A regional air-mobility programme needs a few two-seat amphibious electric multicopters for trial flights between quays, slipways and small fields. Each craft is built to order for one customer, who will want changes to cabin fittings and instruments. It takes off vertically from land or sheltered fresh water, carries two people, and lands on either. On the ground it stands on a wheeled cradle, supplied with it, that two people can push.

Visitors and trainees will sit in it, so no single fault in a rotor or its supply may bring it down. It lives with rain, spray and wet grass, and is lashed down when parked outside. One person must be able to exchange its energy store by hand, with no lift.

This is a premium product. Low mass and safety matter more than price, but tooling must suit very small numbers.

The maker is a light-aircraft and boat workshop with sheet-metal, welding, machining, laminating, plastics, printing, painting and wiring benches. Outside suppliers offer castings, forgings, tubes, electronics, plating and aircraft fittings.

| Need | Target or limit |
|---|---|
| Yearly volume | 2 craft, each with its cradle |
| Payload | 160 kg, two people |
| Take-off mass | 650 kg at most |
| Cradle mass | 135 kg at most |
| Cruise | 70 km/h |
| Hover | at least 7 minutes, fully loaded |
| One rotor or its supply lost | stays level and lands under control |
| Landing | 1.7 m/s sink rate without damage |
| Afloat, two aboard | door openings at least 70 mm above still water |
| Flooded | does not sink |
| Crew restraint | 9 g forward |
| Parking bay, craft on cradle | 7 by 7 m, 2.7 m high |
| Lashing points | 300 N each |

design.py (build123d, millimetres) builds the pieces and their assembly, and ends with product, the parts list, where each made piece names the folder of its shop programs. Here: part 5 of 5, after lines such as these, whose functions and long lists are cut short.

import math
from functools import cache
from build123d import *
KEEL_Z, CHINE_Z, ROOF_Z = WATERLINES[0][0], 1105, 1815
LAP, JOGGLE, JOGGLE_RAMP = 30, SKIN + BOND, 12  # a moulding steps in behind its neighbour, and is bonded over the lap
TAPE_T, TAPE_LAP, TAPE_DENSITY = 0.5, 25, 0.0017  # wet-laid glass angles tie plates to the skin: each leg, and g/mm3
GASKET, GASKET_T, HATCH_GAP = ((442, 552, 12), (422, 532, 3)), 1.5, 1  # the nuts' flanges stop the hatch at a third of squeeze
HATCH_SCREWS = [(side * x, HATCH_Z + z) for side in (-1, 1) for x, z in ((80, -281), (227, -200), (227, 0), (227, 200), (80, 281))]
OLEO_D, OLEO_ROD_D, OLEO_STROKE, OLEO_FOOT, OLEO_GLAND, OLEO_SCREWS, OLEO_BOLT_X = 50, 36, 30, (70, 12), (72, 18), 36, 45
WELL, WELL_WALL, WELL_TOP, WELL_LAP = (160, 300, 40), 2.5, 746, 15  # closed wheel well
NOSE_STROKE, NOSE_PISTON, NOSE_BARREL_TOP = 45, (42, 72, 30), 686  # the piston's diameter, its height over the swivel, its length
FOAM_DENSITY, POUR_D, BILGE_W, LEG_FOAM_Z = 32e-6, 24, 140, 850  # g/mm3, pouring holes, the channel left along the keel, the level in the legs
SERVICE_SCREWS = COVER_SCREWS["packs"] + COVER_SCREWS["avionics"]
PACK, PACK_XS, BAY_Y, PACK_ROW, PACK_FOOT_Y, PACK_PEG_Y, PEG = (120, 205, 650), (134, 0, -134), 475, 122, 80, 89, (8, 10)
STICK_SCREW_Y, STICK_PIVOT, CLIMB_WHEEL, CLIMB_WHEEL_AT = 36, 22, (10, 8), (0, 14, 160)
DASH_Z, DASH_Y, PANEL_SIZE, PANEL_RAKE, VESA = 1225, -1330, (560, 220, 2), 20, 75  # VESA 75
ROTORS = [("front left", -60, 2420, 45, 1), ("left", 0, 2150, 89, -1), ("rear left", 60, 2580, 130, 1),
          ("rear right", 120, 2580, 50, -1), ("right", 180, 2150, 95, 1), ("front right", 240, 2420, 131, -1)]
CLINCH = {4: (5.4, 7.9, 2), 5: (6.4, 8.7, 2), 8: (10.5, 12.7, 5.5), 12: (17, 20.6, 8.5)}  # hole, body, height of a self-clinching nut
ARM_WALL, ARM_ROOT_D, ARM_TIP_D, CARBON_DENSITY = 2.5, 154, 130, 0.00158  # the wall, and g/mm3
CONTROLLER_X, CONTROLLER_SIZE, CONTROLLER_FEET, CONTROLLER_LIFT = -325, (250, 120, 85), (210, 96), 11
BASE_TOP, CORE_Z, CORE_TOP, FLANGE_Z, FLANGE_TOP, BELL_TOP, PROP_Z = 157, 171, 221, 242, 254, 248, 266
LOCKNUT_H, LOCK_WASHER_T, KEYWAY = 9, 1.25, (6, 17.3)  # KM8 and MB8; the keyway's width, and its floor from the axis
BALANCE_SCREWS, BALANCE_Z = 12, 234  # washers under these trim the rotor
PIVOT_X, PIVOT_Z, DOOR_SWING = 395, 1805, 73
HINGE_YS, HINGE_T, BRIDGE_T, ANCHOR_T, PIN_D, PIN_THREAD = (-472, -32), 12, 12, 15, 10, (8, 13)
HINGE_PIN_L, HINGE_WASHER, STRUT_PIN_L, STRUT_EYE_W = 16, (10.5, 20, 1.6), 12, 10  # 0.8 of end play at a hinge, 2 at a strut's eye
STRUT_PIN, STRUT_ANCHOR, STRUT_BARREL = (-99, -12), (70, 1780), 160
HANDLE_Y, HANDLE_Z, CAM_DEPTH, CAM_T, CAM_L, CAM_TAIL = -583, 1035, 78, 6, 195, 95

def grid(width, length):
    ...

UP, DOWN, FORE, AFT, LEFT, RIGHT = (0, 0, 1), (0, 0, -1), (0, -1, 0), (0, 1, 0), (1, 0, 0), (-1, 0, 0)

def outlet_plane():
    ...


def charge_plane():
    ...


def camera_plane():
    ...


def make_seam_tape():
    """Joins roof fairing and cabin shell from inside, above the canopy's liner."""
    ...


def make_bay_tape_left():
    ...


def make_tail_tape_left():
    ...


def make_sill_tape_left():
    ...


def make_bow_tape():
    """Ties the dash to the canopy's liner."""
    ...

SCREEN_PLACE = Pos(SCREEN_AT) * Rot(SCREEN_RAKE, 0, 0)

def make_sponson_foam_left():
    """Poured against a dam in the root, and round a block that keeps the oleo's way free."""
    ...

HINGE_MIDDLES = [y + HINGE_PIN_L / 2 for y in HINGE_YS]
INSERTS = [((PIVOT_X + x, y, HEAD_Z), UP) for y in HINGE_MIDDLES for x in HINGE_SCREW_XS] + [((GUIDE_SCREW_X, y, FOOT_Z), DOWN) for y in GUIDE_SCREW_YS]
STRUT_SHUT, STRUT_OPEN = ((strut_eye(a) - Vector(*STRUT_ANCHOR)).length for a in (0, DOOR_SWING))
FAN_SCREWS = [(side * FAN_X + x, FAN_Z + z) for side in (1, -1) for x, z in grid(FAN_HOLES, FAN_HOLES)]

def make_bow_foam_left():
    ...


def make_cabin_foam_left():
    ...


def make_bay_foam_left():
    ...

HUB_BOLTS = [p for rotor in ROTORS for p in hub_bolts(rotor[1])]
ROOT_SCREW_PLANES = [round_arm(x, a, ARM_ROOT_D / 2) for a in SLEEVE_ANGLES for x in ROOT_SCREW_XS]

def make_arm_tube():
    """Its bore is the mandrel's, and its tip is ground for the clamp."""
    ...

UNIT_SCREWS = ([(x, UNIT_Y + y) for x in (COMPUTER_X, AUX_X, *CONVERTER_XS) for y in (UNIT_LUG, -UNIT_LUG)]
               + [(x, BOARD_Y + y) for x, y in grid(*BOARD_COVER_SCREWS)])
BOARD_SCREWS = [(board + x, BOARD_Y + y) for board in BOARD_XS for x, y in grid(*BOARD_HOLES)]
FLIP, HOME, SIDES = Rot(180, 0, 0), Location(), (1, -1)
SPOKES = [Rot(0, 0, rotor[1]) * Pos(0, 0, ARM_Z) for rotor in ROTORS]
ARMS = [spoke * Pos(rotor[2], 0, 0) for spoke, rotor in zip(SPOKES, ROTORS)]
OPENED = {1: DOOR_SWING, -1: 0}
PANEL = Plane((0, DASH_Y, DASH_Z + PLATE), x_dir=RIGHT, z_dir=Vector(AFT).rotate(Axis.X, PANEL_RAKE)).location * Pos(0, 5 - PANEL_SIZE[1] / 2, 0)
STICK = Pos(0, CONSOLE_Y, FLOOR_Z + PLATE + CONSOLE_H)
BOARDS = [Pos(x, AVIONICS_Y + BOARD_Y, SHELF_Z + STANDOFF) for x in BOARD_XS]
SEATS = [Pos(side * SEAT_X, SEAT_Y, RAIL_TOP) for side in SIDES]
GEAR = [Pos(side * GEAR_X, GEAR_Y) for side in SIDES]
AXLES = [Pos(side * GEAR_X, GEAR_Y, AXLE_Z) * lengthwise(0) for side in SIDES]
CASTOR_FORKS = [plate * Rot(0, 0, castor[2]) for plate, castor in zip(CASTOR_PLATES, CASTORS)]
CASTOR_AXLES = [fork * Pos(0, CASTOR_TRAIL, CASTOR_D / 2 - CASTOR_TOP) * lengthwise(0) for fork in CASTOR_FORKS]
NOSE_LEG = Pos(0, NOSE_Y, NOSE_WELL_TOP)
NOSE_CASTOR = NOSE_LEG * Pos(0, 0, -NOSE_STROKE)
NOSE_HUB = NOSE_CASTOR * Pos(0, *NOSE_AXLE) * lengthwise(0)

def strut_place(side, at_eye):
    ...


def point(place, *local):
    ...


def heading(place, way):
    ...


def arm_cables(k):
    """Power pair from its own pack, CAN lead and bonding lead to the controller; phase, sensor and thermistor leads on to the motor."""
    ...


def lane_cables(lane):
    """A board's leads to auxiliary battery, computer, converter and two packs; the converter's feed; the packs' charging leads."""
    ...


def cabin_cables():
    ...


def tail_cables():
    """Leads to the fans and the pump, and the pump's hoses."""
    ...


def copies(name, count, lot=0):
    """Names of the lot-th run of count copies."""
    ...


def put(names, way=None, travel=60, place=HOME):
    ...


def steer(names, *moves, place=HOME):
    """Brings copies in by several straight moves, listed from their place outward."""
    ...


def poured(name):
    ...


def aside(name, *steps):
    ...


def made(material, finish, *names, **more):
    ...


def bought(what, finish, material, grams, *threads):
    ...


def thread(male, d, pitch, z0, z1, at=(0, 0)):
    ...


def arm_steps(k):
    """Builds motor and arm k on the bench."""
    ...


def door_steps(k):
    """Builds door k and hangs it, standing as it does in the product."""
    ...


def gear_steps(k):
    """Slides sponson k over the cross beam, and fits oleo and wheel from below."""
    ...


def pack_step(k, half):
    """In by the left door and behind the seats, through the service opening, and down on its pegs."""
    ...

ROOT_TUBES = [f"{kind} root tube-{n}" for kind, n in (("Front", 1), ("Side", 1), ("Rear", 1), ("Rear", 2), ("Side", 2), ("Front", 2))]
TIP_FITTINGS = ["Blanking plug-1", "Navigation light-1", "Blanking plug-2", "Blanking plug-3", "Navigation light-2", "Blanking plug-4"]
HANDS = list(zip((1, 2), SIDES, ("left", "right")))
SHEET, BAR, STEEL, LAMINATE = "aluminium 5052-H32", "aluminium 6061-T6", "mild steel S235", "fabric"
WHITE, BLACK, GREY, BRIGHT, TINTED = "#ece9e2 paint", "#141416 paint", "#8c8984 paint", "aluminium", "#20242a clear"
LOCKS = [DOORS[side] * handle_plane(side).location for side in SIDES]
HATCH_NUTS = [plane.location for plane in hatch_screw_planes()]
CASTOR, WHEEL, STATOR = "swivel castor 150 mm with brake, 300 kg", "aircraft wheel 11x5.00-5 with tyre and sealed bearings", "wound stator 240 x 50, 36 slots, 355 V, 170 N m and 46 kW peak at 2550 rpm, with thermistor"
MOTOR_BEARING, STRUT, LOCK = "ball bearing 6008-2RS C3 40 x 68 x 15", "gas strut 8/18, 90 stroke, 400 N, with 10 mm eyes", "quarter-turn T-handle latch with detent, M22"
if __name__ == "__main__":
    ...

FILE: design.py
    SEAT, JOYSTICK = "composite bucket seat with cushions and four-point harness", "three-axis Hall joystick with thumb wheel, triple sensors, 12 V CAN, spring centred"
    OLEO, NOSE_GEAR = "oleo strut 50 x 30 stroke, 7.5 kN, splined against turning, serviced from below", "stainless oleo nose leg 50 x 45 stroke, 13 kN, with swivel fork, 160 mm wheel, elastic tyre and sealed bearings"
    PANEL_NUT = bought("panel nut M22 x 1.5", "stainless steel", "stainless steel 304", 10, thread(False, 22, 1.5, 0, 5))
    # Black screws are zinc-flake coated. All but those in plastics and in locking nuts are set with medium threadlocker, as is the angle sensor
    SCREWS = {
        "ISO4762 M3x6": ["Board screw"], "ISO4762 M4x12": ["End cap screw", "Display screw"], "ISO4762 M4x45": ["Fan screw"], "ISO4762 M5x8": ["Service screw", "Sump screw"],
        "ISO4762 M5x10": ["Lug screw", "Tray screw", "Controller screw", "Unit screw"],
        "ISO4762 M5x12": ["Cam screw", "Hatch screw", "Pump screw"], "ISO4762 M5x20": ["Band screw"], "ISO4762 M6x16": ["Avionics screw", "Guide screw"], "ISO4762 M6x40": ["Hinge screw"],
        "ISO4762 M8x16": ["Castor screw"], "ISO4762 M8x20": ["Pedestal screw", "Pack screw", "Nose screw"], "ISO4762 M8x70": ["Propeller bolt"], "ISO4762 M8x100": ["Rail bolt"],
        "ISO4762 M8x140": ["Beam bolt"], "ISO4762 M8x160": ["Oleo bolt"], "ISO4762 M8x170": ["Hub bolt"], "ISO4762 M12x260": ["Roof bolt"], "ISO4762 M12x160": ["Axle bolt"],
        "ISO7040 M8": ["Beam nut", "Rail nut"], "ISO7040 M12": ["Axle nut"], "ISO4017 M8x20": ["Motor bolt", "Seat bolt"], "ISO4017 M8x25": ["Fork screw", "Console screw"],
        "ISO7380 M4x6": ["Balance screw"], "ISO7380 M6x16": ["Root screw"], "ISO7380 M6x20": ["Tip screw"], "ISO10642 M4x16": ["Bearing cap screw"],
        "TAPPING 4.2x13": ["Stick screw", "Boot screw"], "CLINCH M4": ["Fan nut"], "CLINCH M5": ["Unit nut", "Service nut", "Sump nut", "Pump nut"], "STANDOFF M3x8": ["Standoff"],
    }
    FOAMS = {f"{name} foam {hand}": part for _, _, hand in HANDS for name, part in (
        ("Sponson", make_sponson_foam_left()), ("Bow", make_bow_foam_left()), ("Cabin", make_cabin_foam_left()), ("Bay", make_bay_foam_left()))}
    TAPES = {"Bow tape": make_bow_tape(), "Seam tape": make_seam_tape(), **{f"{name} tape {hand}": part for _, _, hand in HANDS for name, part in (
        ("Sill", make_sill_tape_left()), ("Bay", make_bay_tape_left()), ("Tail", make_tail_tape_left()))}}
    CRADLE = {"Cradle front": 1, "Cradle cross": 1, "Cradle middle": 1, "Cradle horn": 1, "Cradle rear": 1, "Cradle side": 2, "Front liner": 2, "Notch liner": 1, "Middle liner": 2, "Horn liner": 2,
              "Step": 2, "Step bearer": 4, "Castor pad": 4, "Castor plate": 4, "Castor screw": 16}
    PROPELLERS = [f"Propeller {'anti' * (rotor[4] > 0)}clockwise-{k // 2 + 1}" for k, rotor in enumerate(ROTORS)]
    MOVING = {
        **{f"{rotor[0]} rotor": [PROPELLERS[k], *copies("Bearing inner ring", 2, k), *copies("Propeller bolt", 6, k), *copies("Balance screw", BALANCE_SCREWS, k),
                                 *[f"{name}-{k + 1}" for name in ("Motor shaft", "Bearing spacer", "Lock washer", "Locknut", "Magnet holder", "Sensor magnet", "Rotor bell", "Magnet ring", "Pressure plate")]]
           for k, rotor in enumerate(ROTORS)},
        **{f"{hand} door": [*[f"{name} {hand}-1" for name in ("Door frame", "Door skin", "Door pane", "Waist rail")], *[f"{name}-{n}" for name in ("Lock barrel", "Lock nut", "Cam guide", "Strut pin")],
                            *[name for kind, count in (("Hinge arm", 2), ("Guide screw", 2), ("Hinge screw", 4), ("Frame insert", len(INSERTS))) for name in copies(kind, count, n - 1)]]
           for n, _, hand in HANDS},
        **{f"{hand} handle": [f"{name}-{n}" for name in ("Door handle", "Latch cam", "Cam washer", "Cam screw")] for n, _, hand in HANDS},
        **{f"{hand} {name.lower()}": [f"{name}-{n}"] for n, _, hand in HANDS for name in ("Strut barrel", "Strut rod", "Wheel")},
        **{f"{hand} fork": [*[f"{name}-{n}" for name in ("Oleo rod", "Fork web", "Wheel sleeve", "Axle bolt", "Axle nut")], *copies("Fork plate", 2, n - 1),
                            *copies("Fork screw", 4, n - 1)] for n, _, hand in HANDS},
        "nose rod": ["Nose swivel-1"],
        "nose fork": ["Nose fork-1"],
        "nose wheel": ["Nose wheel-1"],
        "stick": ["Stick-1"],
        "climb wheel": ["Climb wheel-1"],
        **{f"castor fork {n}": [f"Castor fork-{n}"] for n in range(1, 5)},
        **{f"castor wheel {n}": [f"Castor hub-{n}", f"Castor wheel-{n}"] for n in range(1, 5)},
    }
    ORDER = [
        aside("cradle", put("Cradle front-1"), put(copies("Cradle side", 2), AFT), put(["Cradle cross-1", "Cradle middle-1", "Cradle horn-1"], UP, 500), put("Cradle rear-1", AFT),
              put(copies("Step bearer", 4), UP), put(copies("Step", 2), UP), put(copies("Castor pad", 4), DOWN),
              put("Notch liner-1", FORE), put([name for kind in ("Front", "Middle", "Horn") for name in copies(f"{kind} liner", 2)], UP, 400),
              *[put([f"Castor {part}-{n}" for part in ("plate", "fork", "hub", "wheel")], DOWN) for n in range(1, 5)],
              *[steer(f"Castor screw-{k + 1}", (0, 0, -18), (SIDES[k // 2 % 2] * 200, 0, 0), (0, 0, -100)) for k in range(16)]),

        aside("floor", put("Cabin floor-1"), put(copies("Sump nut", 4), DOWN)),
        aside("deck", put("Battery deck-1"), put(copies("Pack rail", 4), UP)),
        aside("main frame", put("Main frame-1"), put(copies("Service nut", len(SERVICE_SCREWS)), AFT)),
        aside("rear frame", put("Rear frame-1"), put(copies("Fan nut", len(FAN_SCREWS)) + copies("Pump nut", 2), FORE)),
        aside("avionics", put("Avionics tray-1"), put(copies("Unit nut", len(UNIT_SCREWS)) + copies("Standoff", len(BOARD_SCREWS)), DOWN),
              put(["Flight computer-1", "Auxiliary battery-1", "Lead seal-1", *copies("Converter", 3), *copies("Safety board", 3)], UP),
              put(copies("Board screw", len(BOARD_SCREWS)), UP, 100), put("Board cover-1", UP, 100), put(copies("Unit screw", len(UNIT_SCREWS)), UP, 100)),
        aside("frame", put("Keel-1"), put("Mid bulkhead-1", UP, 300), put("@main frame", UP, 300), put("Bow bulkhead-1", FORE),
              put(copies("Floor beam", 2), AFT, 2200), put("Nose beam-1", DOWN, 250), put("Nose pad-1", DOWN, 250), put(copies("Post", 2), UP, 1200), put("@deck", AFT, 700),
              put([name for kind in ("Lower brace", "Pack stay", "Upper brace") for name in copies(kind, 2)], AFT), put("@rear frame", AFT), put(copies("Rear post", 2), AFT),
              put(copies("Knee brace", 2), FORE), put(copies("Shelf rail", 2), UP, 400), put("Air baffle-1", AFT), put("Bay roof-1", UP), put(copies("Roof beam", 2), UP),
              put("Hinge bridge-1", FORE, 900), *[put(f"Hinge bracket-{n}", (side, 0, 0), 500) for n, side, _ in HANDS], steer("Anchor pad-1", (0, 0, -60), (0, -900, 0)),
              put("Strainer-1", LEFT), put(copies("Rail sleeve", 4), UP, 80), put("@floor", (0, -1, 0.2), 1700), put(copies("Seat rail", 2), UP),
              put(copies("Rail bolt", 4), UP, 110), put(copies("Rail washer", 4), DOWN), put(copies("Rail nut", 4), DOWN),
              steer("@avionics", (0, 0, 160), (800, 0, 0)), steer(copies("Avionics screw", 4), (0, 0, 160), (800, 0, 0)), put(copies("Baffle grommet", 3), UP, 20),
              put([*copies("Fan", 2), "Bilge pump-1"], AFT), put(copies("Fan screw", len(FAN_SCREWS)) + copies("Pump screw", 2), AFT),
              put(["Loom seal-1", "Floor seal-1", "Service gasket-1", "Avionics gasket-1"], FORE)),
        put("Hull-1"), put("Bow pad-1", DOWN), put("Nose well-1", UP, 800), put("Skin fitting-1", UP, 60, outlet_plane().location), put("Fitting nut-1", DOWN, 60, outlet_plane().location),
        put("@frame", UP, 800), *[poured(f"{name}-1") for name in FOAMS if "Sponson" not in name],
        put(["Nose barrel-1", "Nose swivel-1", "Nose fork-1", "Nose wheel-1"], DOWN, 300), put(copies("Nose screw", 4), DOWN, 220),
        put(copies("Sill", 2), UP, 300), poured("Sill tape left-1"), poured("Sill tape right-1"), put("Cross beam-1", LEFT, 2000),
        *[steer(copies(name, 4), (0, 150, 0), (0, 0, 300), (0, 600, 0)) for name in ("Beam sleeve", "Beam washer", "Beam bolt")],
        *[steer(names, (0, -25, 0), (0, 0, 300), (1200, 0, 0)) for names in (copies("Beam washer", 4, 1), copies("Beam nut", 4))],
        put("Sump cover-1", UP), put(copies("Sump screw", 4), UP),
        *[steer([f"{name}-{n}" for name in ("Seat shell", "Seat cushion", "Headrest", "Harness")], (0, 0, 190), (side * 1200, 0, 0)) for n, side, _ in HANDS],
        *[steer(copies("Seat bolt", 8)[row::2], (0, 0, 40), (0, y, 0), (0, 0, 500), (1500, 0, 0)) for row, y in enumerate((-20, 300))],
        aside("console", put("Console-1"), put(["Stick base-1", "Stick-1", "Climb wheel-1"], UP, 80), put([*copies("Stick screw", 2), "Stop switch-1", "Key switch-1"], UP),
              steer(copies("Switch nut", 2), (0, 0, -90), (200, 0, 0))),
        steer("@console", (0, 0, 30), (0, -320, 0), (0, 0, 900)), put(copies("Console washer", 2), UP), put(copies("Console screw", 2), UP),
        aside("dash", put("Dash-1"), put(copies("Panel gusset", 2), DOWN), put("Instrument panel-1", AFT, 300)),
        aside("canopy", put("Canopy frame-1"), put("Canopy liner-1", (0, 1, -0.95), 1400), put("@dash", AFT, 300), put("Antenna-1", UP),
              put("Display-1", UP, 60, PANEL), put(copies("Display screw", 4), DOWN, 50, PANEL)),
        put("@canopy", UP, 1200), poured("Bow tape-1"),

        aside("cabin shell", put("Cabin shell-1"), put("Roof fairing-1", FORE), poured("Seam tape-1")),
        aside("lower plate", put("Lower hub plate-1"), put([*copies("Hub spacer", 4), "Hub grommet-1"], UP)),
        aside("hub", put("Upper hub plate-1"), put(copies("Hub nut", len(HUB_BOLTS)) + copies("Roof nut", 4), UP), put(copies("Root saddle", 12), DOWN), put("@cabin shell", UP, 1100),
              *[put(tube, LEFT, 1000, spoke) for tube, spoke in zip(ROOT_TUBES, SPOKES)],
              put(copies("Cross sleeve", 6) + copies("Hub cheek", 12), DOWN, 330), put("@lower plate", DOWN, 200),
              put(copies("Hub bolt", len(HUB_BOLTS)), DOWN, 330),
              *[put([f"Root sleeve-{k + 1}", f"Collar seal-{k + 1}"], LEFT, 230, spoke) for k, spoke in enumerate(SPOKES)], put("Camera-1", UP, 60, camera_plane().location), put("Hatch frame-1", FORE, 200)),
        steer("@hub", (0, 40, 60), (0, 0, 900)),
        *[steer(copies(name, 2, k), (0, 0, -drop), (-side * 100, 0, 0), (0, -250, 0), (0, 0, -200), (side * 1500, 0, 0))
          for name, drop in (("Roof sleeve", 125), ("Roof pad", 125), ("Roof bolt", 275)) for k, side in enumerate(SIDES)],
        *[poured(f"{name}-1") for name in TAPES if name.startswith(("Bay", "Tail"))],
        put("Windscreen-1", UP, 500, SCREEN_PLACE),
        *[step for n, side, hand in reversed(HANDS) for step in (
            put(f"Quarter pane {hand}-1", (side, -0.5, 0), 300), put(f"Door seal {hand}-1", (-side, 0, 0), 20), put(f"Door buffer-{n}", UP),
            *gear_steps(n - 1), *door_steps(n - 1))],
        put("@cradle", DOWN, 600),
        *[step for k, arm in enumerate(ARMS) for step in (
            aside(f"cap {k + 1}", put(f"End cap-{k + 1}"), put(f"Light nut-{k + 1}", UP, 100), put(TIP_FITTINGS[k], LEFT, 40, arm)),
            *arm_steps(k), put(f"@arm {k + 1}", LEFT, 260, arm),
            *[put(copies("Root screw", 4, 4 * k + row), UP, 30, arm * ROOT_SCREW_PLANES[4 * row].location) for row in range(4)])],
        *[pack_step(k, half) for k in (3, 5, 4, 0, 2, 1) for half in ("Lower", "Upper")],
        *[steer(names, (0, 0, 60), (0, -BAY_Y, 0), (1500, 0, 0)) for names in ("Pack clamp-1", copies("Pack screw", 2))],
        *[steer(names, (0, -210, 0), (0, 0, rise), (850, 0, 0), (0, 0, -100), (800, 0, 0)) for names, rise in (
            ("Avionics cover-1", -300), (copies("Service screw", 4, 2), -300), ("Service cover-1", 130), (copies("Service screw", 8), 130))],
        put("Charge inlet-1", UP, 60, charge_plane().location), steer("Inlet nut-1", heading(charge_plane().location, (0, 0, -60)), (0, 0, -200), (0, 400, 0)),
        *[put(f"Hatch nut-{n}", UP, 30, place) for n, place in enumerate(HATCH_NUTS, 1)],
        put("Hatch gasket-1", AFT), aside("hatch", put("Hatch-1"), put(["Inlet hood-1", "Outlet hood-1"], AFT)), put("@hatch", AFT),
        *[put(f"Hatch screw-{n}", UP, 30, place) for n, place in enumerate(HATCH_NUTS, 1)],
        put(PROPELLERS, UP), put(copies("Pressure plate", 6), UP), put(copies("Propeller bolt", 36), UP, 90),
    ]
    EVERY_COPY = [name for entry in ORDER for step in entry.get("steps", [entry]) for name in step["put"] if name[0] != "@"]
    STILL = [name for kind, count in CRADLE.items() for name in copies(kind, count)]

    def spin(turns):
        return {f"{name} rotor": hand * 360 * turns for name, _, _, _, hand in ROTORS}

    product = {
        "name": "Two-seat amphibious eVTOL hexacopter on its cradle",
        "yearly": 2,
        "pieces": {
            **made(STEEL, GREY, "Cradle front", "Cradle cross", "Cradle middle", "Cradle horn", "Cradle rear", "Cradle side", "Step", "Step bearer", "Castor pad"),
            **made("rubber EPDM", "#6f8fb5 rubber", "Front liner", "Notch liner", "Middle liner", "Horn liner"),
            **made("rubber EPDM", "black rubber", "Bow pad", "Door buffer", "Lead seal", "Oleo gaiter"),
            **made("silicone", "black rubber", "Loom seal", "Floor seal", "Service gasket", "Avionics gasket"),
            **made(LAMINATE, WHITE, "Hull", "Cabin shell", "Roof fairing", "Hatch frame", "Hatch", "Sponson left", "Sponson right", "Door skin left", "Door skin right"),
            **made(LAMINATE, BLACK, "Canopy frame", "Canopy liner", "Waist rail left", "Waist rail right", "Nose well"),
            **made(LAMINATE, "#5c5340 paint", "Door frame left", "Door frame right"),
            **made(SHEET, BLACK, "Main frame", "Service cover", "Avionics cover", "Cabin floor", "Sump cover", "Dash", "Instrument panel", "Panel gusset", "Sill"),
            **made(BAR, "#5c5340 paint", "Cam guide"),
            **made(SHEET, BRIGHT, "Keel", "Bow bulkhead", "Mid bulkhead", "Rear frame", "Battery deck", "Bay roof", "Air baffle", "Tie down lug", "Controller tray", "Avionics tray"),
            **made("PA12", WHITE, "Inlet hood", "Outlet hood"),
            **made("PA12", "black plastic", "End cap", "Console", "Wheel well", "Board cover"),
            **made("ASA", "black plastic", "Wheel boot"),
            **made("acrylic", TINTED, "Windscreen", *[f"{name} pane {hand}" for name in ("Quarter", "Door") for _, _, hand in HANDS]),
            **made(BAR, BRIGHT, "Cross beam", "Fork plate", "Floor beam", "Post", "Roof beam", "Shelf rail", "Pack rail", "Lower hub plate", "Upper hub plate",
                   "Front root tube", "Side root tube", "Rear root tube", "Root sleeve", "Tip clamp", "Nut bar", "Upper band", "Lower band", "Pedestal", "Bearing cap",
                   "Pressure plate", "Hinge bridge", "Hinge bracket", "Hinge arm", "Anchor pad", "Root saddle", "Hub cheek", "Cross sleeve", "Fork web", "Nut plate", "Nose beam", "Nose pad",
                   "Rear post", "Knee brace", "Upper brace", "Lower brace", "Pack stay", "Pack clamp", "Roof sleeve", "Roof pad", "Hub spacer", "Beam sleeve", "Rail sleeve", "Magnet holder"),
            **made(BAR, "#18181a anodised", "Stator carrier", "Rotor bell"),
            **made("aluminium 7075-T6", "#18181a anodised", "Seat rail"),
            **made("alloy steel 42CrMo4", "nickel steel", "Motor shaft", "Bearing liner"),
            **made("stainless steel 304", "stainless steel", "Bearing spacer", "Latch cam"),
            **made("FR4", "green plastic", "Safety board"),
            **{name: {"bought": size} for size, names in SCREWS.items() for name in names},
            **{name: PANEL_NUT for name in ("Light nut", "Lock nut", "Switch nut", "Fitting nut")},
            **{name: bought(f"ISO 7379 shoulder screw 10 x {seat}, M8, class 12.9, zinc flake coated", "zinc flake steel", "steel", grams, thread(True, 8, 1.25, -seat, -seat - PIN_THREAD[1]))
               for name, seat, grams in (("Hinge pin", HINGE_PIN_L, 25), ("Strut pin", STRUT_PIN_L, 22), ("Anchor pin", STRUT_PIN_L, 22))},
            **{name: bought("two-part polyurethane pouring resin for buoyancy, rises rigid and closed-celled to 32 kg/m3", "#d8d2b8 plastic", "polyurethane resin",
                            round(FOAM_DENSITY * part.volume, -1)) for name, part in FOAMS.items()},
            **{name: bought("woven glass tape 50 mm, two plies laid wet in epoxy resin", "black fabric", "fabric", round(TAPE_DENSITY * part.volume)) for name, part in TAPES.items()},
            **{f"{name} washer": bought("ISO 7093 wide washer M8", "stainless steel", "stainless steel 304", 6) for name in ("Beam", "Rail", "Console")},
            "Arm tube": bought("roll-wrapped carbon tube, tapered 154 to 130 x 2.5, glass ply inside and out, cut and drilled by its maker", BLACK, "carbon fibre",
                               round(CARBON_DENSITY * make_arm_tube().volume, -1)),
            "Hub grommet": bought("rubber edge grommet strip", "black rubber", "rubber EPDM", 15),
            "Collar seal": bought("edge seal strip, soft EPDM sponge 4 x 7", "black rubber", "rubber EPDM", 10),
            **{f"Beam seal {hand}": bought("seal strip, soft closed-cell EPDM sponge 25 x 3", "black rubber", "rubber EPDM", 10) for _, _, hand in HANDS},
            "Frame insert": bought("flanged potting insert 12 x 50 for sandwich panels, M6", "stainless steel", "stainless steel 304", 42, thread(False, 6, 1, 0, 16)),
            "Baffle grommet": bought("rubber grommet for a 10 hole, grips a 5 mm cable", "black rubber", "rubber EPDM", 1),
            **{f"Door seal {hand}": bought("door seal strip, soft EPDM sponge 23 x 3 with a hollow bead that shuts at 3 N per 100 mm, on a stiff carrier", "black rubber", "rubber EPDM", 300) for _, _, hand in HANDS},
            **{f"Propeller {hand}": bought(f"carbon propeller 73 x 31 inch, {hand}", "#3b3c40 paint", "carbon fibre", 2500) for hand in ("anticlockwise", "clockwise")},
            "Hub nut": bought("self-clinching nut M8", "zinc steel", "steel", 4, thread(False, 8, 1.25, -2, CLINCH[8][2])),
            "Roof nut": bought("self-clinching nut M12", "zinc steel", "steel", 17, thread(False, 12, 1.75, -3, CLINCH[12][2])),
            "Cam washer": bought("ISO 7093 wide washer M5", "stainless steel", "stainless steel 304", 1.5),
            "Hinge washer": bought("nylon thrust washer 10.5 x 20 x 1.6", "white plastic", "PA6", 0.4),
            "Castor plate": bought(CASTOR, "zinc steel", "steel", 600),
            "Castor fork": bought(CASTOR, "zinc steel", "steel", 900),
            "Castor hub": bought(CASTOR, "grey plastic", "PA6", 350),
            "Castor wheel": bought(CASTOR, "#b5261c plastic", "polyurethane", 440),
            "Nose barrel": bought(NOSE_GEAR, "stainless steel", "stainless steel 304", 1150),
            "Nose swivel": bought(NOSE_GEAR, "stainless steel", "stainless steel 304", 800),
            "Nose fork": bought(NOSE_GEAR, "stainless steel", "stainless steel 304", 850),
            "Nose wheel": bought(NOSE_GEAR, "black rubber", "rubber", 1100),
            "Wheel": bought(WHEEL, "black rubber", "rubber", 3000),
            "Wheel sleeve": bought(WHEEL, "zinc steel", "steel", 400),
            "Oleo barrel": bought(OLEO, BRIGHT, "aluminium", 1100),
            "Oleo rod": bought(OLEO, "chrome", "steel", 900, *[thread(False, 8, 1.25, 0, OLEO_FOOT[1], at) for at in grid(OLEO_SCREWS, OLEO_SCREWS)]),
            "Grommet": bought("split sealing grommet for a 34 hole, grips four leads", "black rubber", "rubber EPDM", 9),
            "Lead grommet": bought("rubber grommet for a 20 hole, grips a 6 to 8 mm cable", "black rubber", "rubber EPDM", 5),
            "Hatch gasket": bought("self-adhesive gasket tape, EPDM sponge 10 x 1.5", "black rubber", "rubber EPDM", 10),
            "Hatch nut": bought("closed-end rivet nut M5", BRIGHT, "aluminium", 1.5, thread(False, 5, 0.8, HATCH_GAP, -13)),
            "Beam plug": bought("closed plug for box section 120 x 80 x 3", "black plastic", "PA6", 65),
            "Strainer": bought("bilge strainer for 14 mm hose", "white plastic", "ABS", 40),
            "Controller": bought("motor controller 400 V, 120 A continuous and 200 A peak, air cooled, CAN, with sealed keyed plugs", BRIGHT, "aluminium", 2500, *[thread(False, 5, 0.8, 0, 10, at) for at in grid(*CONTROLLER_FEET)]),
            "Navigation light": bought("LED navigation light 12 V 2 W, M22", "light grey plastic", "PC", 30, thread(True, 22, 1.5, 0, -18)),
            "Blanking plug": bought("blanking plug M22", "black plastic", "PA6", 5, thread(True, 22, 1.5, 0, -12)),
            "Angle sensor": bought("magnetic angle encoder 5 V, M12 x 1", "stainless steel", "stainless steel 304", 40, thread(True, 12, 1, 0, 5.5)),
            "Stator core": bought(STATOR, "dark grey paint", "electrical steel M270-35A", 4780),
            "Stator winding": bought(STATOR, "copper", "copper", 1720),
            "Magnet ring": bought("outrunner rotor ring 258 x 50 with 42 N42SH magnets", "nickel steel", "steel", 2170),
            "Bearing outer ring": bought(MOTOR_BEARING, "steel", "bearing steel 100Cr6", 120),
            "Bearing inner ring": bought(MOTOR_BEARING, "steel", "bearing steel 100Cr6", 75),
            "Locknut": bought("shaft nut KM8, M40 x 1.5", "steel", "steel", 85, thread(False, 40, 1.5, 0, LOCKNUT_H)),
            "Lock washer": bought("tab washer MB8", "steel", "steel", 9),
            "Bearing spring": bought("wave spring for a 68 bearing bore, 6 high free, 300 N at 3", "steel", "spring steel", 8),
            "Sensor magnet": bought("encoder magnet 10 x 3, N35SH, magnetised across its diameter", "nickel steel", "steel", 1.8),
            "Strut barrel": bought(STRUT, "black paint", "steel", 160),
            "Strut rod": bought(STRUT, "chrome", "steel", 110),
            "Lock barrel": bought(LOCK, "chrome", "zinc", 70, thread(True, 22, 1.5, 0, -30)),
            "Door handle": bought(LOCK, "chrome", "zinc", 180, thread(False, 5, 0.8, 0.2 - CAM_DEPTH - CAM_T, 10 - CAM_DEPTH)),
            "Seat shell": bought(SEAT, "#a39a8a plastic", "carbon fibre", 4200),
            "Seat cushion": bought(SEAT, "black fabric", "foam", 900),
            "Headrest": bought(SEAT, "black fabric", "foam", 80),
            "Harness": bought(SEAT, "dark grey fabric", "fabric", 700),
            "Stick base": bought(JOYSTICK, "black plastic", "PA6-GF30", 220),
            "Stick": bought(JOYSTICK, "black plastic", "PA6-GF30", 130),
            "Climb wheel": bought(JOYSTICK, "grey plastic", "PA6-GF30", 4),
            "Antenna": bought("satellite receiver and data radio 12 V 3 W", "#b9a379 plastic", "ASA", 300),
            "Display": bought("flight display 10 inch, 12 V 10 W, VESA 75", "black plastic", "PC", 900, *[thread(False, 4, 0.7, 0, 12, at) for at in grid(VESA, VESA)]),
            "Stop switch": bought("guarded emergency stop switch 22 mm, three poles, 12 V 6 A", "red plastic", "PA6", 70, thread(True, 22, 1.5, 0, -40)),
            "Key switch": bought("key switch 22 mm, three poles, 12 V 6 A", "chrome", "zinc", 60, thread(True, 22, 1.5, 0, -40)),
            "Camera": bought("forward camera 12 V 2 W with bonding pad", "black plastic", "PC", 80),
            **{f"{half} pack half": bought("sealed lithium-ion pack 355 V 4 kWh, 180 A peak, in two fire-lined halves of 13 kg with burst vents, joined by touch-safe plugs, "
                                           "with BMS protection, insulation monitor, thermistors, 200 A fuse, precharge, 250 A contactors with 12 V 4 W coils, "
                                           "service plug and keyed sockets", "dark grey paint", "aluminium", 13000) for half in ("Lower", "Upper")},
            "Converter": bought("potted isolated DC-DC converter, 250 to 420 V in, 14.4 V 150 W out, with input fuse and enable", BRIGHT, "aluminium", 350),
            "Fan": bought("fan 120 x 38, 12 V 18 W, 300 m3/h, IP68, with finger guard", "black plastic", "PBT-GF30", 330),
            "Charge inlet": bought("charge inlet M40, six pairs of 400 V 16 A and pilot, IP67 with cap", "black plastic", "PA6-GF30", 140, thread(True, 40, 1.5, 0, -35)),
            "Inlet nut": bought("panel nut M40 x 1.5", "black plastic", "PA6-GF30", 5, thread(False, 40, 1.5, 0, 6)),
            "Auxiliary battery": bought("LiFePO4 battery 12 V 8 Ah with BMS protection and thermistor", "blue plastic", "ABS", 1000),
            "Flight computer": bought("sealed triplex flight computer, three voting lanes of 12 V 6 W, each with its own supply, inertial unit, barometer and CAN", BRIGHT, "aluminium", 700),
            "Bilge pump": bought("self-priming automatic bilge pump 12 V 18 W with non-return valve", "blue plastic", "ABS", 300),
            "Skin fitting": bought("skin fitting M22 for 14 mm hose", "white plastic", "acetal (POM)", 12, thread(True, 22, 1.5, 0, -25)),
        },
        "bodies": {"cradle": STILL, "airframe": [name for name in EVERY_COPY if name not in STILL and not any(name in group for group in MOVING.values())], **MOVING},
        "joins": [
            # MIG on the cradle, TIG on the aluminium frame
            *[[f"Cradle {plate}-1", f"Cradle side-{n}", "weld"] for plate in ("front", "cross", "middle", "horn", "rear") for n in (1, 2)],
            *[[name, f"Cradle side-{n}", "weld"] for n in (1, 2) for name in (f"Step-{n}", *copies("Step bearer", 2, n - 1), f"Castor pad-{n}", f"Castor pad-{n + 2}")],
            *[[f"{plate}-1", other, "weld"] for plate in ("Bow bulkhead", "Mid bulkhead", "Main frame", "Rear frame") for other in ("Keel-1", *copies("Floor beam", 2))],
            *[[f"{post}-{n}", f"{other}-{n}", "weld"] for n in (1, 2) for post in ("Post", "Rear post") for other in ("Floor beam", "Roof beam", "Upper brace", "Lower brace")],
            *[[f"Knee brace-{n}", f"{other}-{n}", "weld"] for n in (1, 2) for other in ("Post", "Roof beam")],
            *[[f"{rail}-{n}", other, "weld"] for n in (1, 2) for rail in ("Shelf rail", "Pack stay") for other in (f"Post-{n}", "Rear frame-1")],
            *[[f"{post}-{n}", frame, "weld"] for n in (1, 2) for post, frame in (("Post", "Main frame-1"), ("Rear post", "Rear frame-1"))],

            ["Bay roof-1", "Main frame-1", "weld"], ["Bay roof-1", "Rear frame-1", "weld"], ["Air baffle-1", "Rear frame-1", "weld"],
            *[[name, f"Roof beam-{n}", "weld"] for n in (1, 2) for name in ("Hinge bridge-1", f"Hinge bracket-{n}")],
            *[[rail, "Battery deck-1", "weld"] for rail in copies("Pack rail", 4)],
            *[[f"Castor pad-{n}", "Cradle front-1" if n < 3 else "Cradle rear-1", "weld"] for n in range(1, 5)],
            *[[f"Fork web-{k + 1}", fork, "weld"] for k in (0, 1) for fork in copies("Fork plate", 2, k)],
            *[["Nose beam-1", other, "weld"] for other in ("Nose pad-1", "Keel-1", *copies("Floor beam", 2))],
            *[[gusset, plate, "weld"] for gusset in copies("Panel gusset", 2) for plate in ("Dash-1", "Instrument panel-1")],
            *[["Battery deck-1", beam, "weld"] for beam in copies("Floor beam", 2)],
            ["Instrument panel-1", "Dash-1", "weld"], ["Anchor pad-1", "Hinge bridge-1", "weld"],
            # Epoxy paste in the shell, the hub and the motors, polyurethane under the glazing. Mouldings are bonded face to face, on laps of 20 to 30 mm.
            # A glass ply parts carbon from aluminium. The frame's plates are tied to the skin by glass angles above the floor, and by foam on their faces below it.
            *[[f"{kind} liner-{n}", f"Cradle {kind.lower()}-1", "glue"] for kind in ("Front", "Middle", "Horn") for n in (1, 2)], ["Notch liner-1", "Cradle front-1", "glue"],
            *[[f"{name}-1", "Hull-1", "glue"] for name in ("Cabin shell", "Bow pad", "Nose well", "Beam seal left", "Beam seal right")],
            *[[f"{name}-1", "Canopy liner-1", "glue"] for name in ("Canopy frame", "Hull", "Cabin shell", "Roof fairing", "Windscreen", "Quarter pane left", "Quarter pane right", "Bow tape")],
            *[[f"{name} {hand}-1", other, "glue"] for n, _, hand in HANDS for name, others in (
                ("Sponson", ("Hull-1", "Cabin shell-1", f"Wheel well-{n}")), ("Sponson foam", (f"Sponson {hand}-1", f"Wheel well-{n}")),
                ("Bow foam", ("Hull-1", "Bow bulkhead-1", "Mid bulkhead-1")), ("Cabin foam", ("Hull-1", "Mid bulkhead-1", "Main frame-1")),
                ("Bay foam", ("Hull-1", "Main frame-1", "Rear frame-1")), ("Sill tape", ("Hull-1", f"Sill-{n}")),
                ("Bay tape", ("Hull-1", "Cabin shell-1", "Canopy liner-1", "Main frame-1")), ("Tail tape", ("Hull-1", "Cabin shell-1", "Rear frame-1")),
                ("Door seal", ("Hull-1", "Cabin shell-1", "Canopy frame-1")),
                *[(backing, (f"Door skin {hand}-1", f"Door pane {hand}-1")) for backing in ("Door frame", "Waist rail")],
                ("Door frame", copies("Frame insert", len(INSERTS), n - 1))) for other in others],
            *[[cheek, f"{plate} hub plate-1", "glue"] for cheek in copies("Hub cheek", 12) for plate in ("Lower", "Upper")],
            *[[spacer, "Lower hub plate-1", "glue"] for spacer in copies("Hub spacer", 4)],  # centred on a pin while the epoxy cures
            *[[f"{name}-1", "Cabin shell-1", "glue"] for name in ("Seam tape", "Hatch frame")], *[[f"{name}-1", "Roof fairing-1", "glue"] for name in ("Seam tape", "Camera")],
            *[[f"Collar seal-{n}", "Cabin shell-1" if "rear" in rotor[0] else "Roof fairing-1", "glue"] for n, rotor in enumerate(ROTORS, 1)],
            *[[name, "Cross beam-1", "glue"] for name in ("Rear frame-1", *copies("Beam plug", 2), *copies("Nut plate", 2), *copies("Beam sleeve", 4, 1))],
            *[[f"{a}-1", f"{b}-1", "glue"] for a, b in (
                ("Loom seal", "Main frame"), ("Floor seal", "Main frame"), ("Service gasket", "Main frame"), ("Avionics gasket", "Main frame"),
                ("Lead seal", "Avionics tray"), ("Strainer", "Keel"), ("Hatch gasket", "Hatch frame"), ("Inlet hood", "Hatch"), ("Outlet hood", "Hatch"),
                ("Nose well", "Nose pad"), ("Console", "Cabin floor"), ("Antenna", "Dash"), ("Bow tape", "Dash"))],
            *[[a, b, "glue"] for n in (1, 2) for a, b in ((f"Door buffer-{n}", f"Sill-{n}"), (f"Oleo gaiter-{n}", f"Wheel well-{n}"), ("Cabin floor-1", f"Floor beam-{n}"))],
            *[[name, tube, "glue"] for k, tube in enumerate(ROOT_TUBES) for name in (f"Root sleeve-{k + 1}", *copies("Root saddle", 2, k))],
            *[[f"{a}-{n}", f"{b}-{n}", "glue"] for n in range(1, 7) for a, b in (("Stator core", "Stator carrier"), ("Magnet ring", "Rotor bell"), ("Magnet holder", "Motor shaft"),
                                                                                  ("Sensor magnet", "Magnet holder"))],
            *[[ring, f"Motor shaft-{k + 1}", "press"] for k in range(6) for ring in copies("Bearing inner ring", 2, k)],
            *[[f"Bearing liner-{n}", f"Stator carrier-{n}", "press"] for n in range(1, 7)],
            # A rivet nut is upset behind the skin, and a clinch nut's knurl makes the sheet flow into its groove
            *[[f"Hatch nut-{n}", "Hatch frame-1" if z > CHINE_Z + LAP else "Hull-1", "crimp"] for n, (_, z) in enumerate(HATCH_SCREWS, 1)],
            *[[nut, "Main frame-1", "press"] for nut in copies("Service nut", len(SERVICE_SCREWS))],
            *[[nut, plate, "press"] for kind, count, plate in (("Hub nut", len(HUB_BOLTS), "Upper hub plate-1"), ("Roof nut", 4, "Upper hub plate-1"),
                                                              ("Unit nut", len(UNIT_SCREWS), "Avionics tray-1"), ("Standoff", len(BOARD_SCREWS), "Avionics tray-1"),
                                                              ("Sump nut", 4, "Cabin floor-1"), ("Fan nut", len(FAN_SCREWS), "Rear frame-1"), ("Pump nut", 2, "Rear frame-1"))
              for nut in copies(kind, count)],
        ],
        "joints": [
            # The craft only rests in its cradle by its weight, and flies free in all six ways
            {"name": "lift-off", "type": "slide", "on": "cradle", "moves": "airframe", "at": [0, 0, KEEL_Z], "axis": UP, "range": [0, 800], "comes_out": True, "holds_by": "load"},
            *[{"name": f"{rotor[0]} rotor", "type": "hinge", "on": "airframe", "moves": f"{rotor[0]} rotor", "at": point(arm, 0, 0, CORE_Z), "axis": UP} for rotor, arm in zip(ROTORS, ARMS)],
            *[joint for n, side, hand in HANDS for joint in (
                {"name": f"{hand} door", "type": "hinge", "on": "airframe", "moves": f"{hand} door", "at": [side * PIVOT_X, HINGE_MIDDLES[0], PIVOT_Z], "axis": [0, -side, 0],
                 "range": [-OPENED[side], DOOR_SWING - OPENED[side]], "holds_by": [f"Strut barrel-{n}", f"Strut rod-{n}"], **({} if OPENED[side] else {"after": {f"{hand} handle": -90}})},
                {"name": f"{hand} handle", "type": "hinge", "on": f"{hand} door", "moves": f"{hand} handle", "at": point(LOCKS[n - 1]), "axis": heading(LOCKS[n - 1], UP),
                 "range": [-90, 0], "holds_by": [f"Lock barrel-{n}", f"Door handle-{n}"]},
                {"name": f"{hand} strut swing", "type": "hinge", "on": "airframe", "moves": f"{hand} strut barrel", "at": point(strut_place(side, False)), "axis": AFT},
                {"name": f"{hand} strut", "type": "slide", "on": f"{hand} strut barrel", "moves": f"{hand} strut rod", "at": point(strut_place(side, False), STRUT_BARREL - 5, 0, 0),
                 "axis": heading(strut_place(side, False), LEFT), "range": [STRUT_SHUT - STRUT_OPEN, 0] if OPENED[side] else [0, STRUT_OPEN - STRUT_SHUT]},
                {"name": f"{hand} oleo", "type": "slide", "on": "airframe", "moves": f"{hand} fork", "at": point(GEAR[n - 1], 0, 0, WELL_TOP + 20), "axis": UP,
                 "range": [0, OLEO_STROKE], "holds_by": [f"Oleo barrel-{n}", f"Oleo rod-{n}"]},
                {"name": f"{hand} wheel", "type": "hinge", "on": f"{hand} fork", "moves": f"{hand} wheel", "at": point(AXLES[n - 1]), "axis": LEFT})],
            {"name": "nose oleo", "type": "slide", "on": "airframe", "moves": "nose rod", "at": point(NOSE_LEG, 0, 0, 10), "axis": UP,
             "range": [0, NOSE_STROKE], "holds_by": ["Nose barrel-1", "Nose swivel-1"]},
            {"name": "nose swivel", "type": "hinge", "on": "nose rod", "moves": "nose fork", "at": point(NOSE_CASTOR, 0, 0, -17), "axis": UP},
            {"name": "nose wheel", "type": "hinge", "on": "nose fork", "moves": "nose wheel", "at": point(NOSE_HUB), "axis": LEFT},
            {"name": "stick", "type": "ball", "on": "airframe", "moves": "stick", "at": point(STICK, 0, 0, STICK_PIVOT), "axis": UP,
             "range": {"tilt": [-20, 20], "lean": [-20, 20], "turn": [-20, 20]}, "holds_by": ["Stick base-1", "Stick-1"]},
            {"name": "climb wheel", "type": "hinge", "on": "stick", "moves": "climb wheel", "at": point(STICK * Pos(0, 0, STICK_PIVOT), *CLIMB_WHEEL_AT), "axis": LEFT,
             "range": [-35, 35], "holds_by": ["Stick-1", "Climb wheel-1"]},
            *[joint for n, (fork, axle) in enumerate(zip(CASTOR_FORKS, CASTOR_AXLES), 1) for joint in (
                {"name": f"castor swivel {n}", "type": "hinge", "on": "cradle", "moves": f"castor fork {n}", "at": point(fork, 0, 0, -17), "axis": UP},
                {"name": f"castor wheel {n}", "type": "hinge", "on": f"castor fork {n}", "moves": f"castor wheel {n}", "at": point(axle), "axis": heading(axle, UP)})],
        ],
        "loops": [{"between": [f"{hand} strut rod", f"{hand} door"], "at": point(strut_place(side, True)), "axis": AFT} for _, side, hand in HANDS],
        "stops": [stop for n, side, hand in HANDS for stop in (
            {"joint": f"{hand} door", "at": DOOR_SWING - OPENED[side], "between": [f"Strut rod-{n}", f"Strut barrel-{n}"]},
            {"joint": f"{hand} door", "at": -OPENED[side], "between": [f"Door skin {hand}-1", f"Door buffer-{n}"]})],
        # Direct drive. At 708 kg with crew and cables each rotor hovers at 1930 rpm and 98 N m. The peak of 170 N m turns it at 2550 rpm and gives 2000 N.
        # The ratings are estimates
        "drives": [{"joint": f"{rotor[0]} rotor", "by": [f"Stator core-{n}", f"Magnet ring-{n}"], "rated": 110, "peak": 170, "speed": 15300, "brake": False} for n, rotor in enumerate(ROTORS, 1)],
        "tools": [{"on": f"Seat shell-{n}", "at": point(seat, 0, -150, 300), "payload_kg": 80} for n, seat in enumerate(SEATS, 1)],
        "balances": True,
        # Rails:
        #   Six separate 355 V rails, each from one 4 kWh pack to one controller: 60 A in hover, 140 A at peak, and 165 A at peak with the pack down to 300 V.
        #   Each runs through its pack's 200 A fuse and 250 A contactors, keyed plugs and a 16 mm2 silicone pair inside the arm; three such leads feed the stator.
        #   Three separate 12 V lanes of 5 A, each with a safety board, fed by its own converter and through an ideal diode by the auxiliary battery, which the converters charge.
        #   A lane serves two opposite rotors. It has a fuse each for their contactor coils, one lane of the flight computer, and two outlets:
        #   left light and fan; display and receiver; right light and fan. The bilge pump has its own fuse on the auxiliary battery, and is all that is live with the key out.
        #   5 V from each controller to its angle sensor, and a lead to the winding's thermistor.
        #   The 355 V rails float. A lead bonds each controller and its arm to the hub; the packs' cases are clamped to the frame.
        #   Each pack is charged through its own pair from the inlet in the tail, which its BMS keeps dead without a charger.
        # Signals:
        #   Key switch and stop switch have a pole for each lane. The key switches the lane on; the stop switch breaks its coils' supply by wire, with no software between.
        #   The flight computer arms the controllers by a CAN lead to each, reads the packs through the boards, and has current-limited leads to stick and camera.
        #   Two fans draw air past the packs and out of the tail, and keep the bay below the cabin's pressure. There are no brakes.
        "cables": [*[cable for k in range(len(ROTORS)) for cable in arm_cables(k)], *[cable for lane in range(len(BOARDS)) for cable in lane_cables(lane)],
                   *cabin_cables(), *tail_cables()],
        "order": ORDER,
        "show": [
            {"move": {"left door": -DOOR_SWING}, "seconds": 1.2},
            {"move": {"left handle": -90, **spin(1)}, "seconds": 0.8},
            {"move": {"lift-off": 700, "stick.tilt": 15, "climb wheel": 30, **spin(5)}, "seconds": 1.8},
            {"move": {"lift-off": 0, "stick.tilt": 0, "climb wheel": 0, **spin(9)}, "seconds": 1.8},
            {"move": {"left handle": 0, "right handle": -90, **spin(10)}, "seconds": 0.6},
            {"move": {"left door": 0, "right door": DOOR_SWING}, "seconds": 1.2},
        ],
        "carries": [{"on": [f"Seat shell-{n}"], "newtons": 785} for n in (1, 2)],
        "spec": {"grams": 490_000 + 135_000},
    }
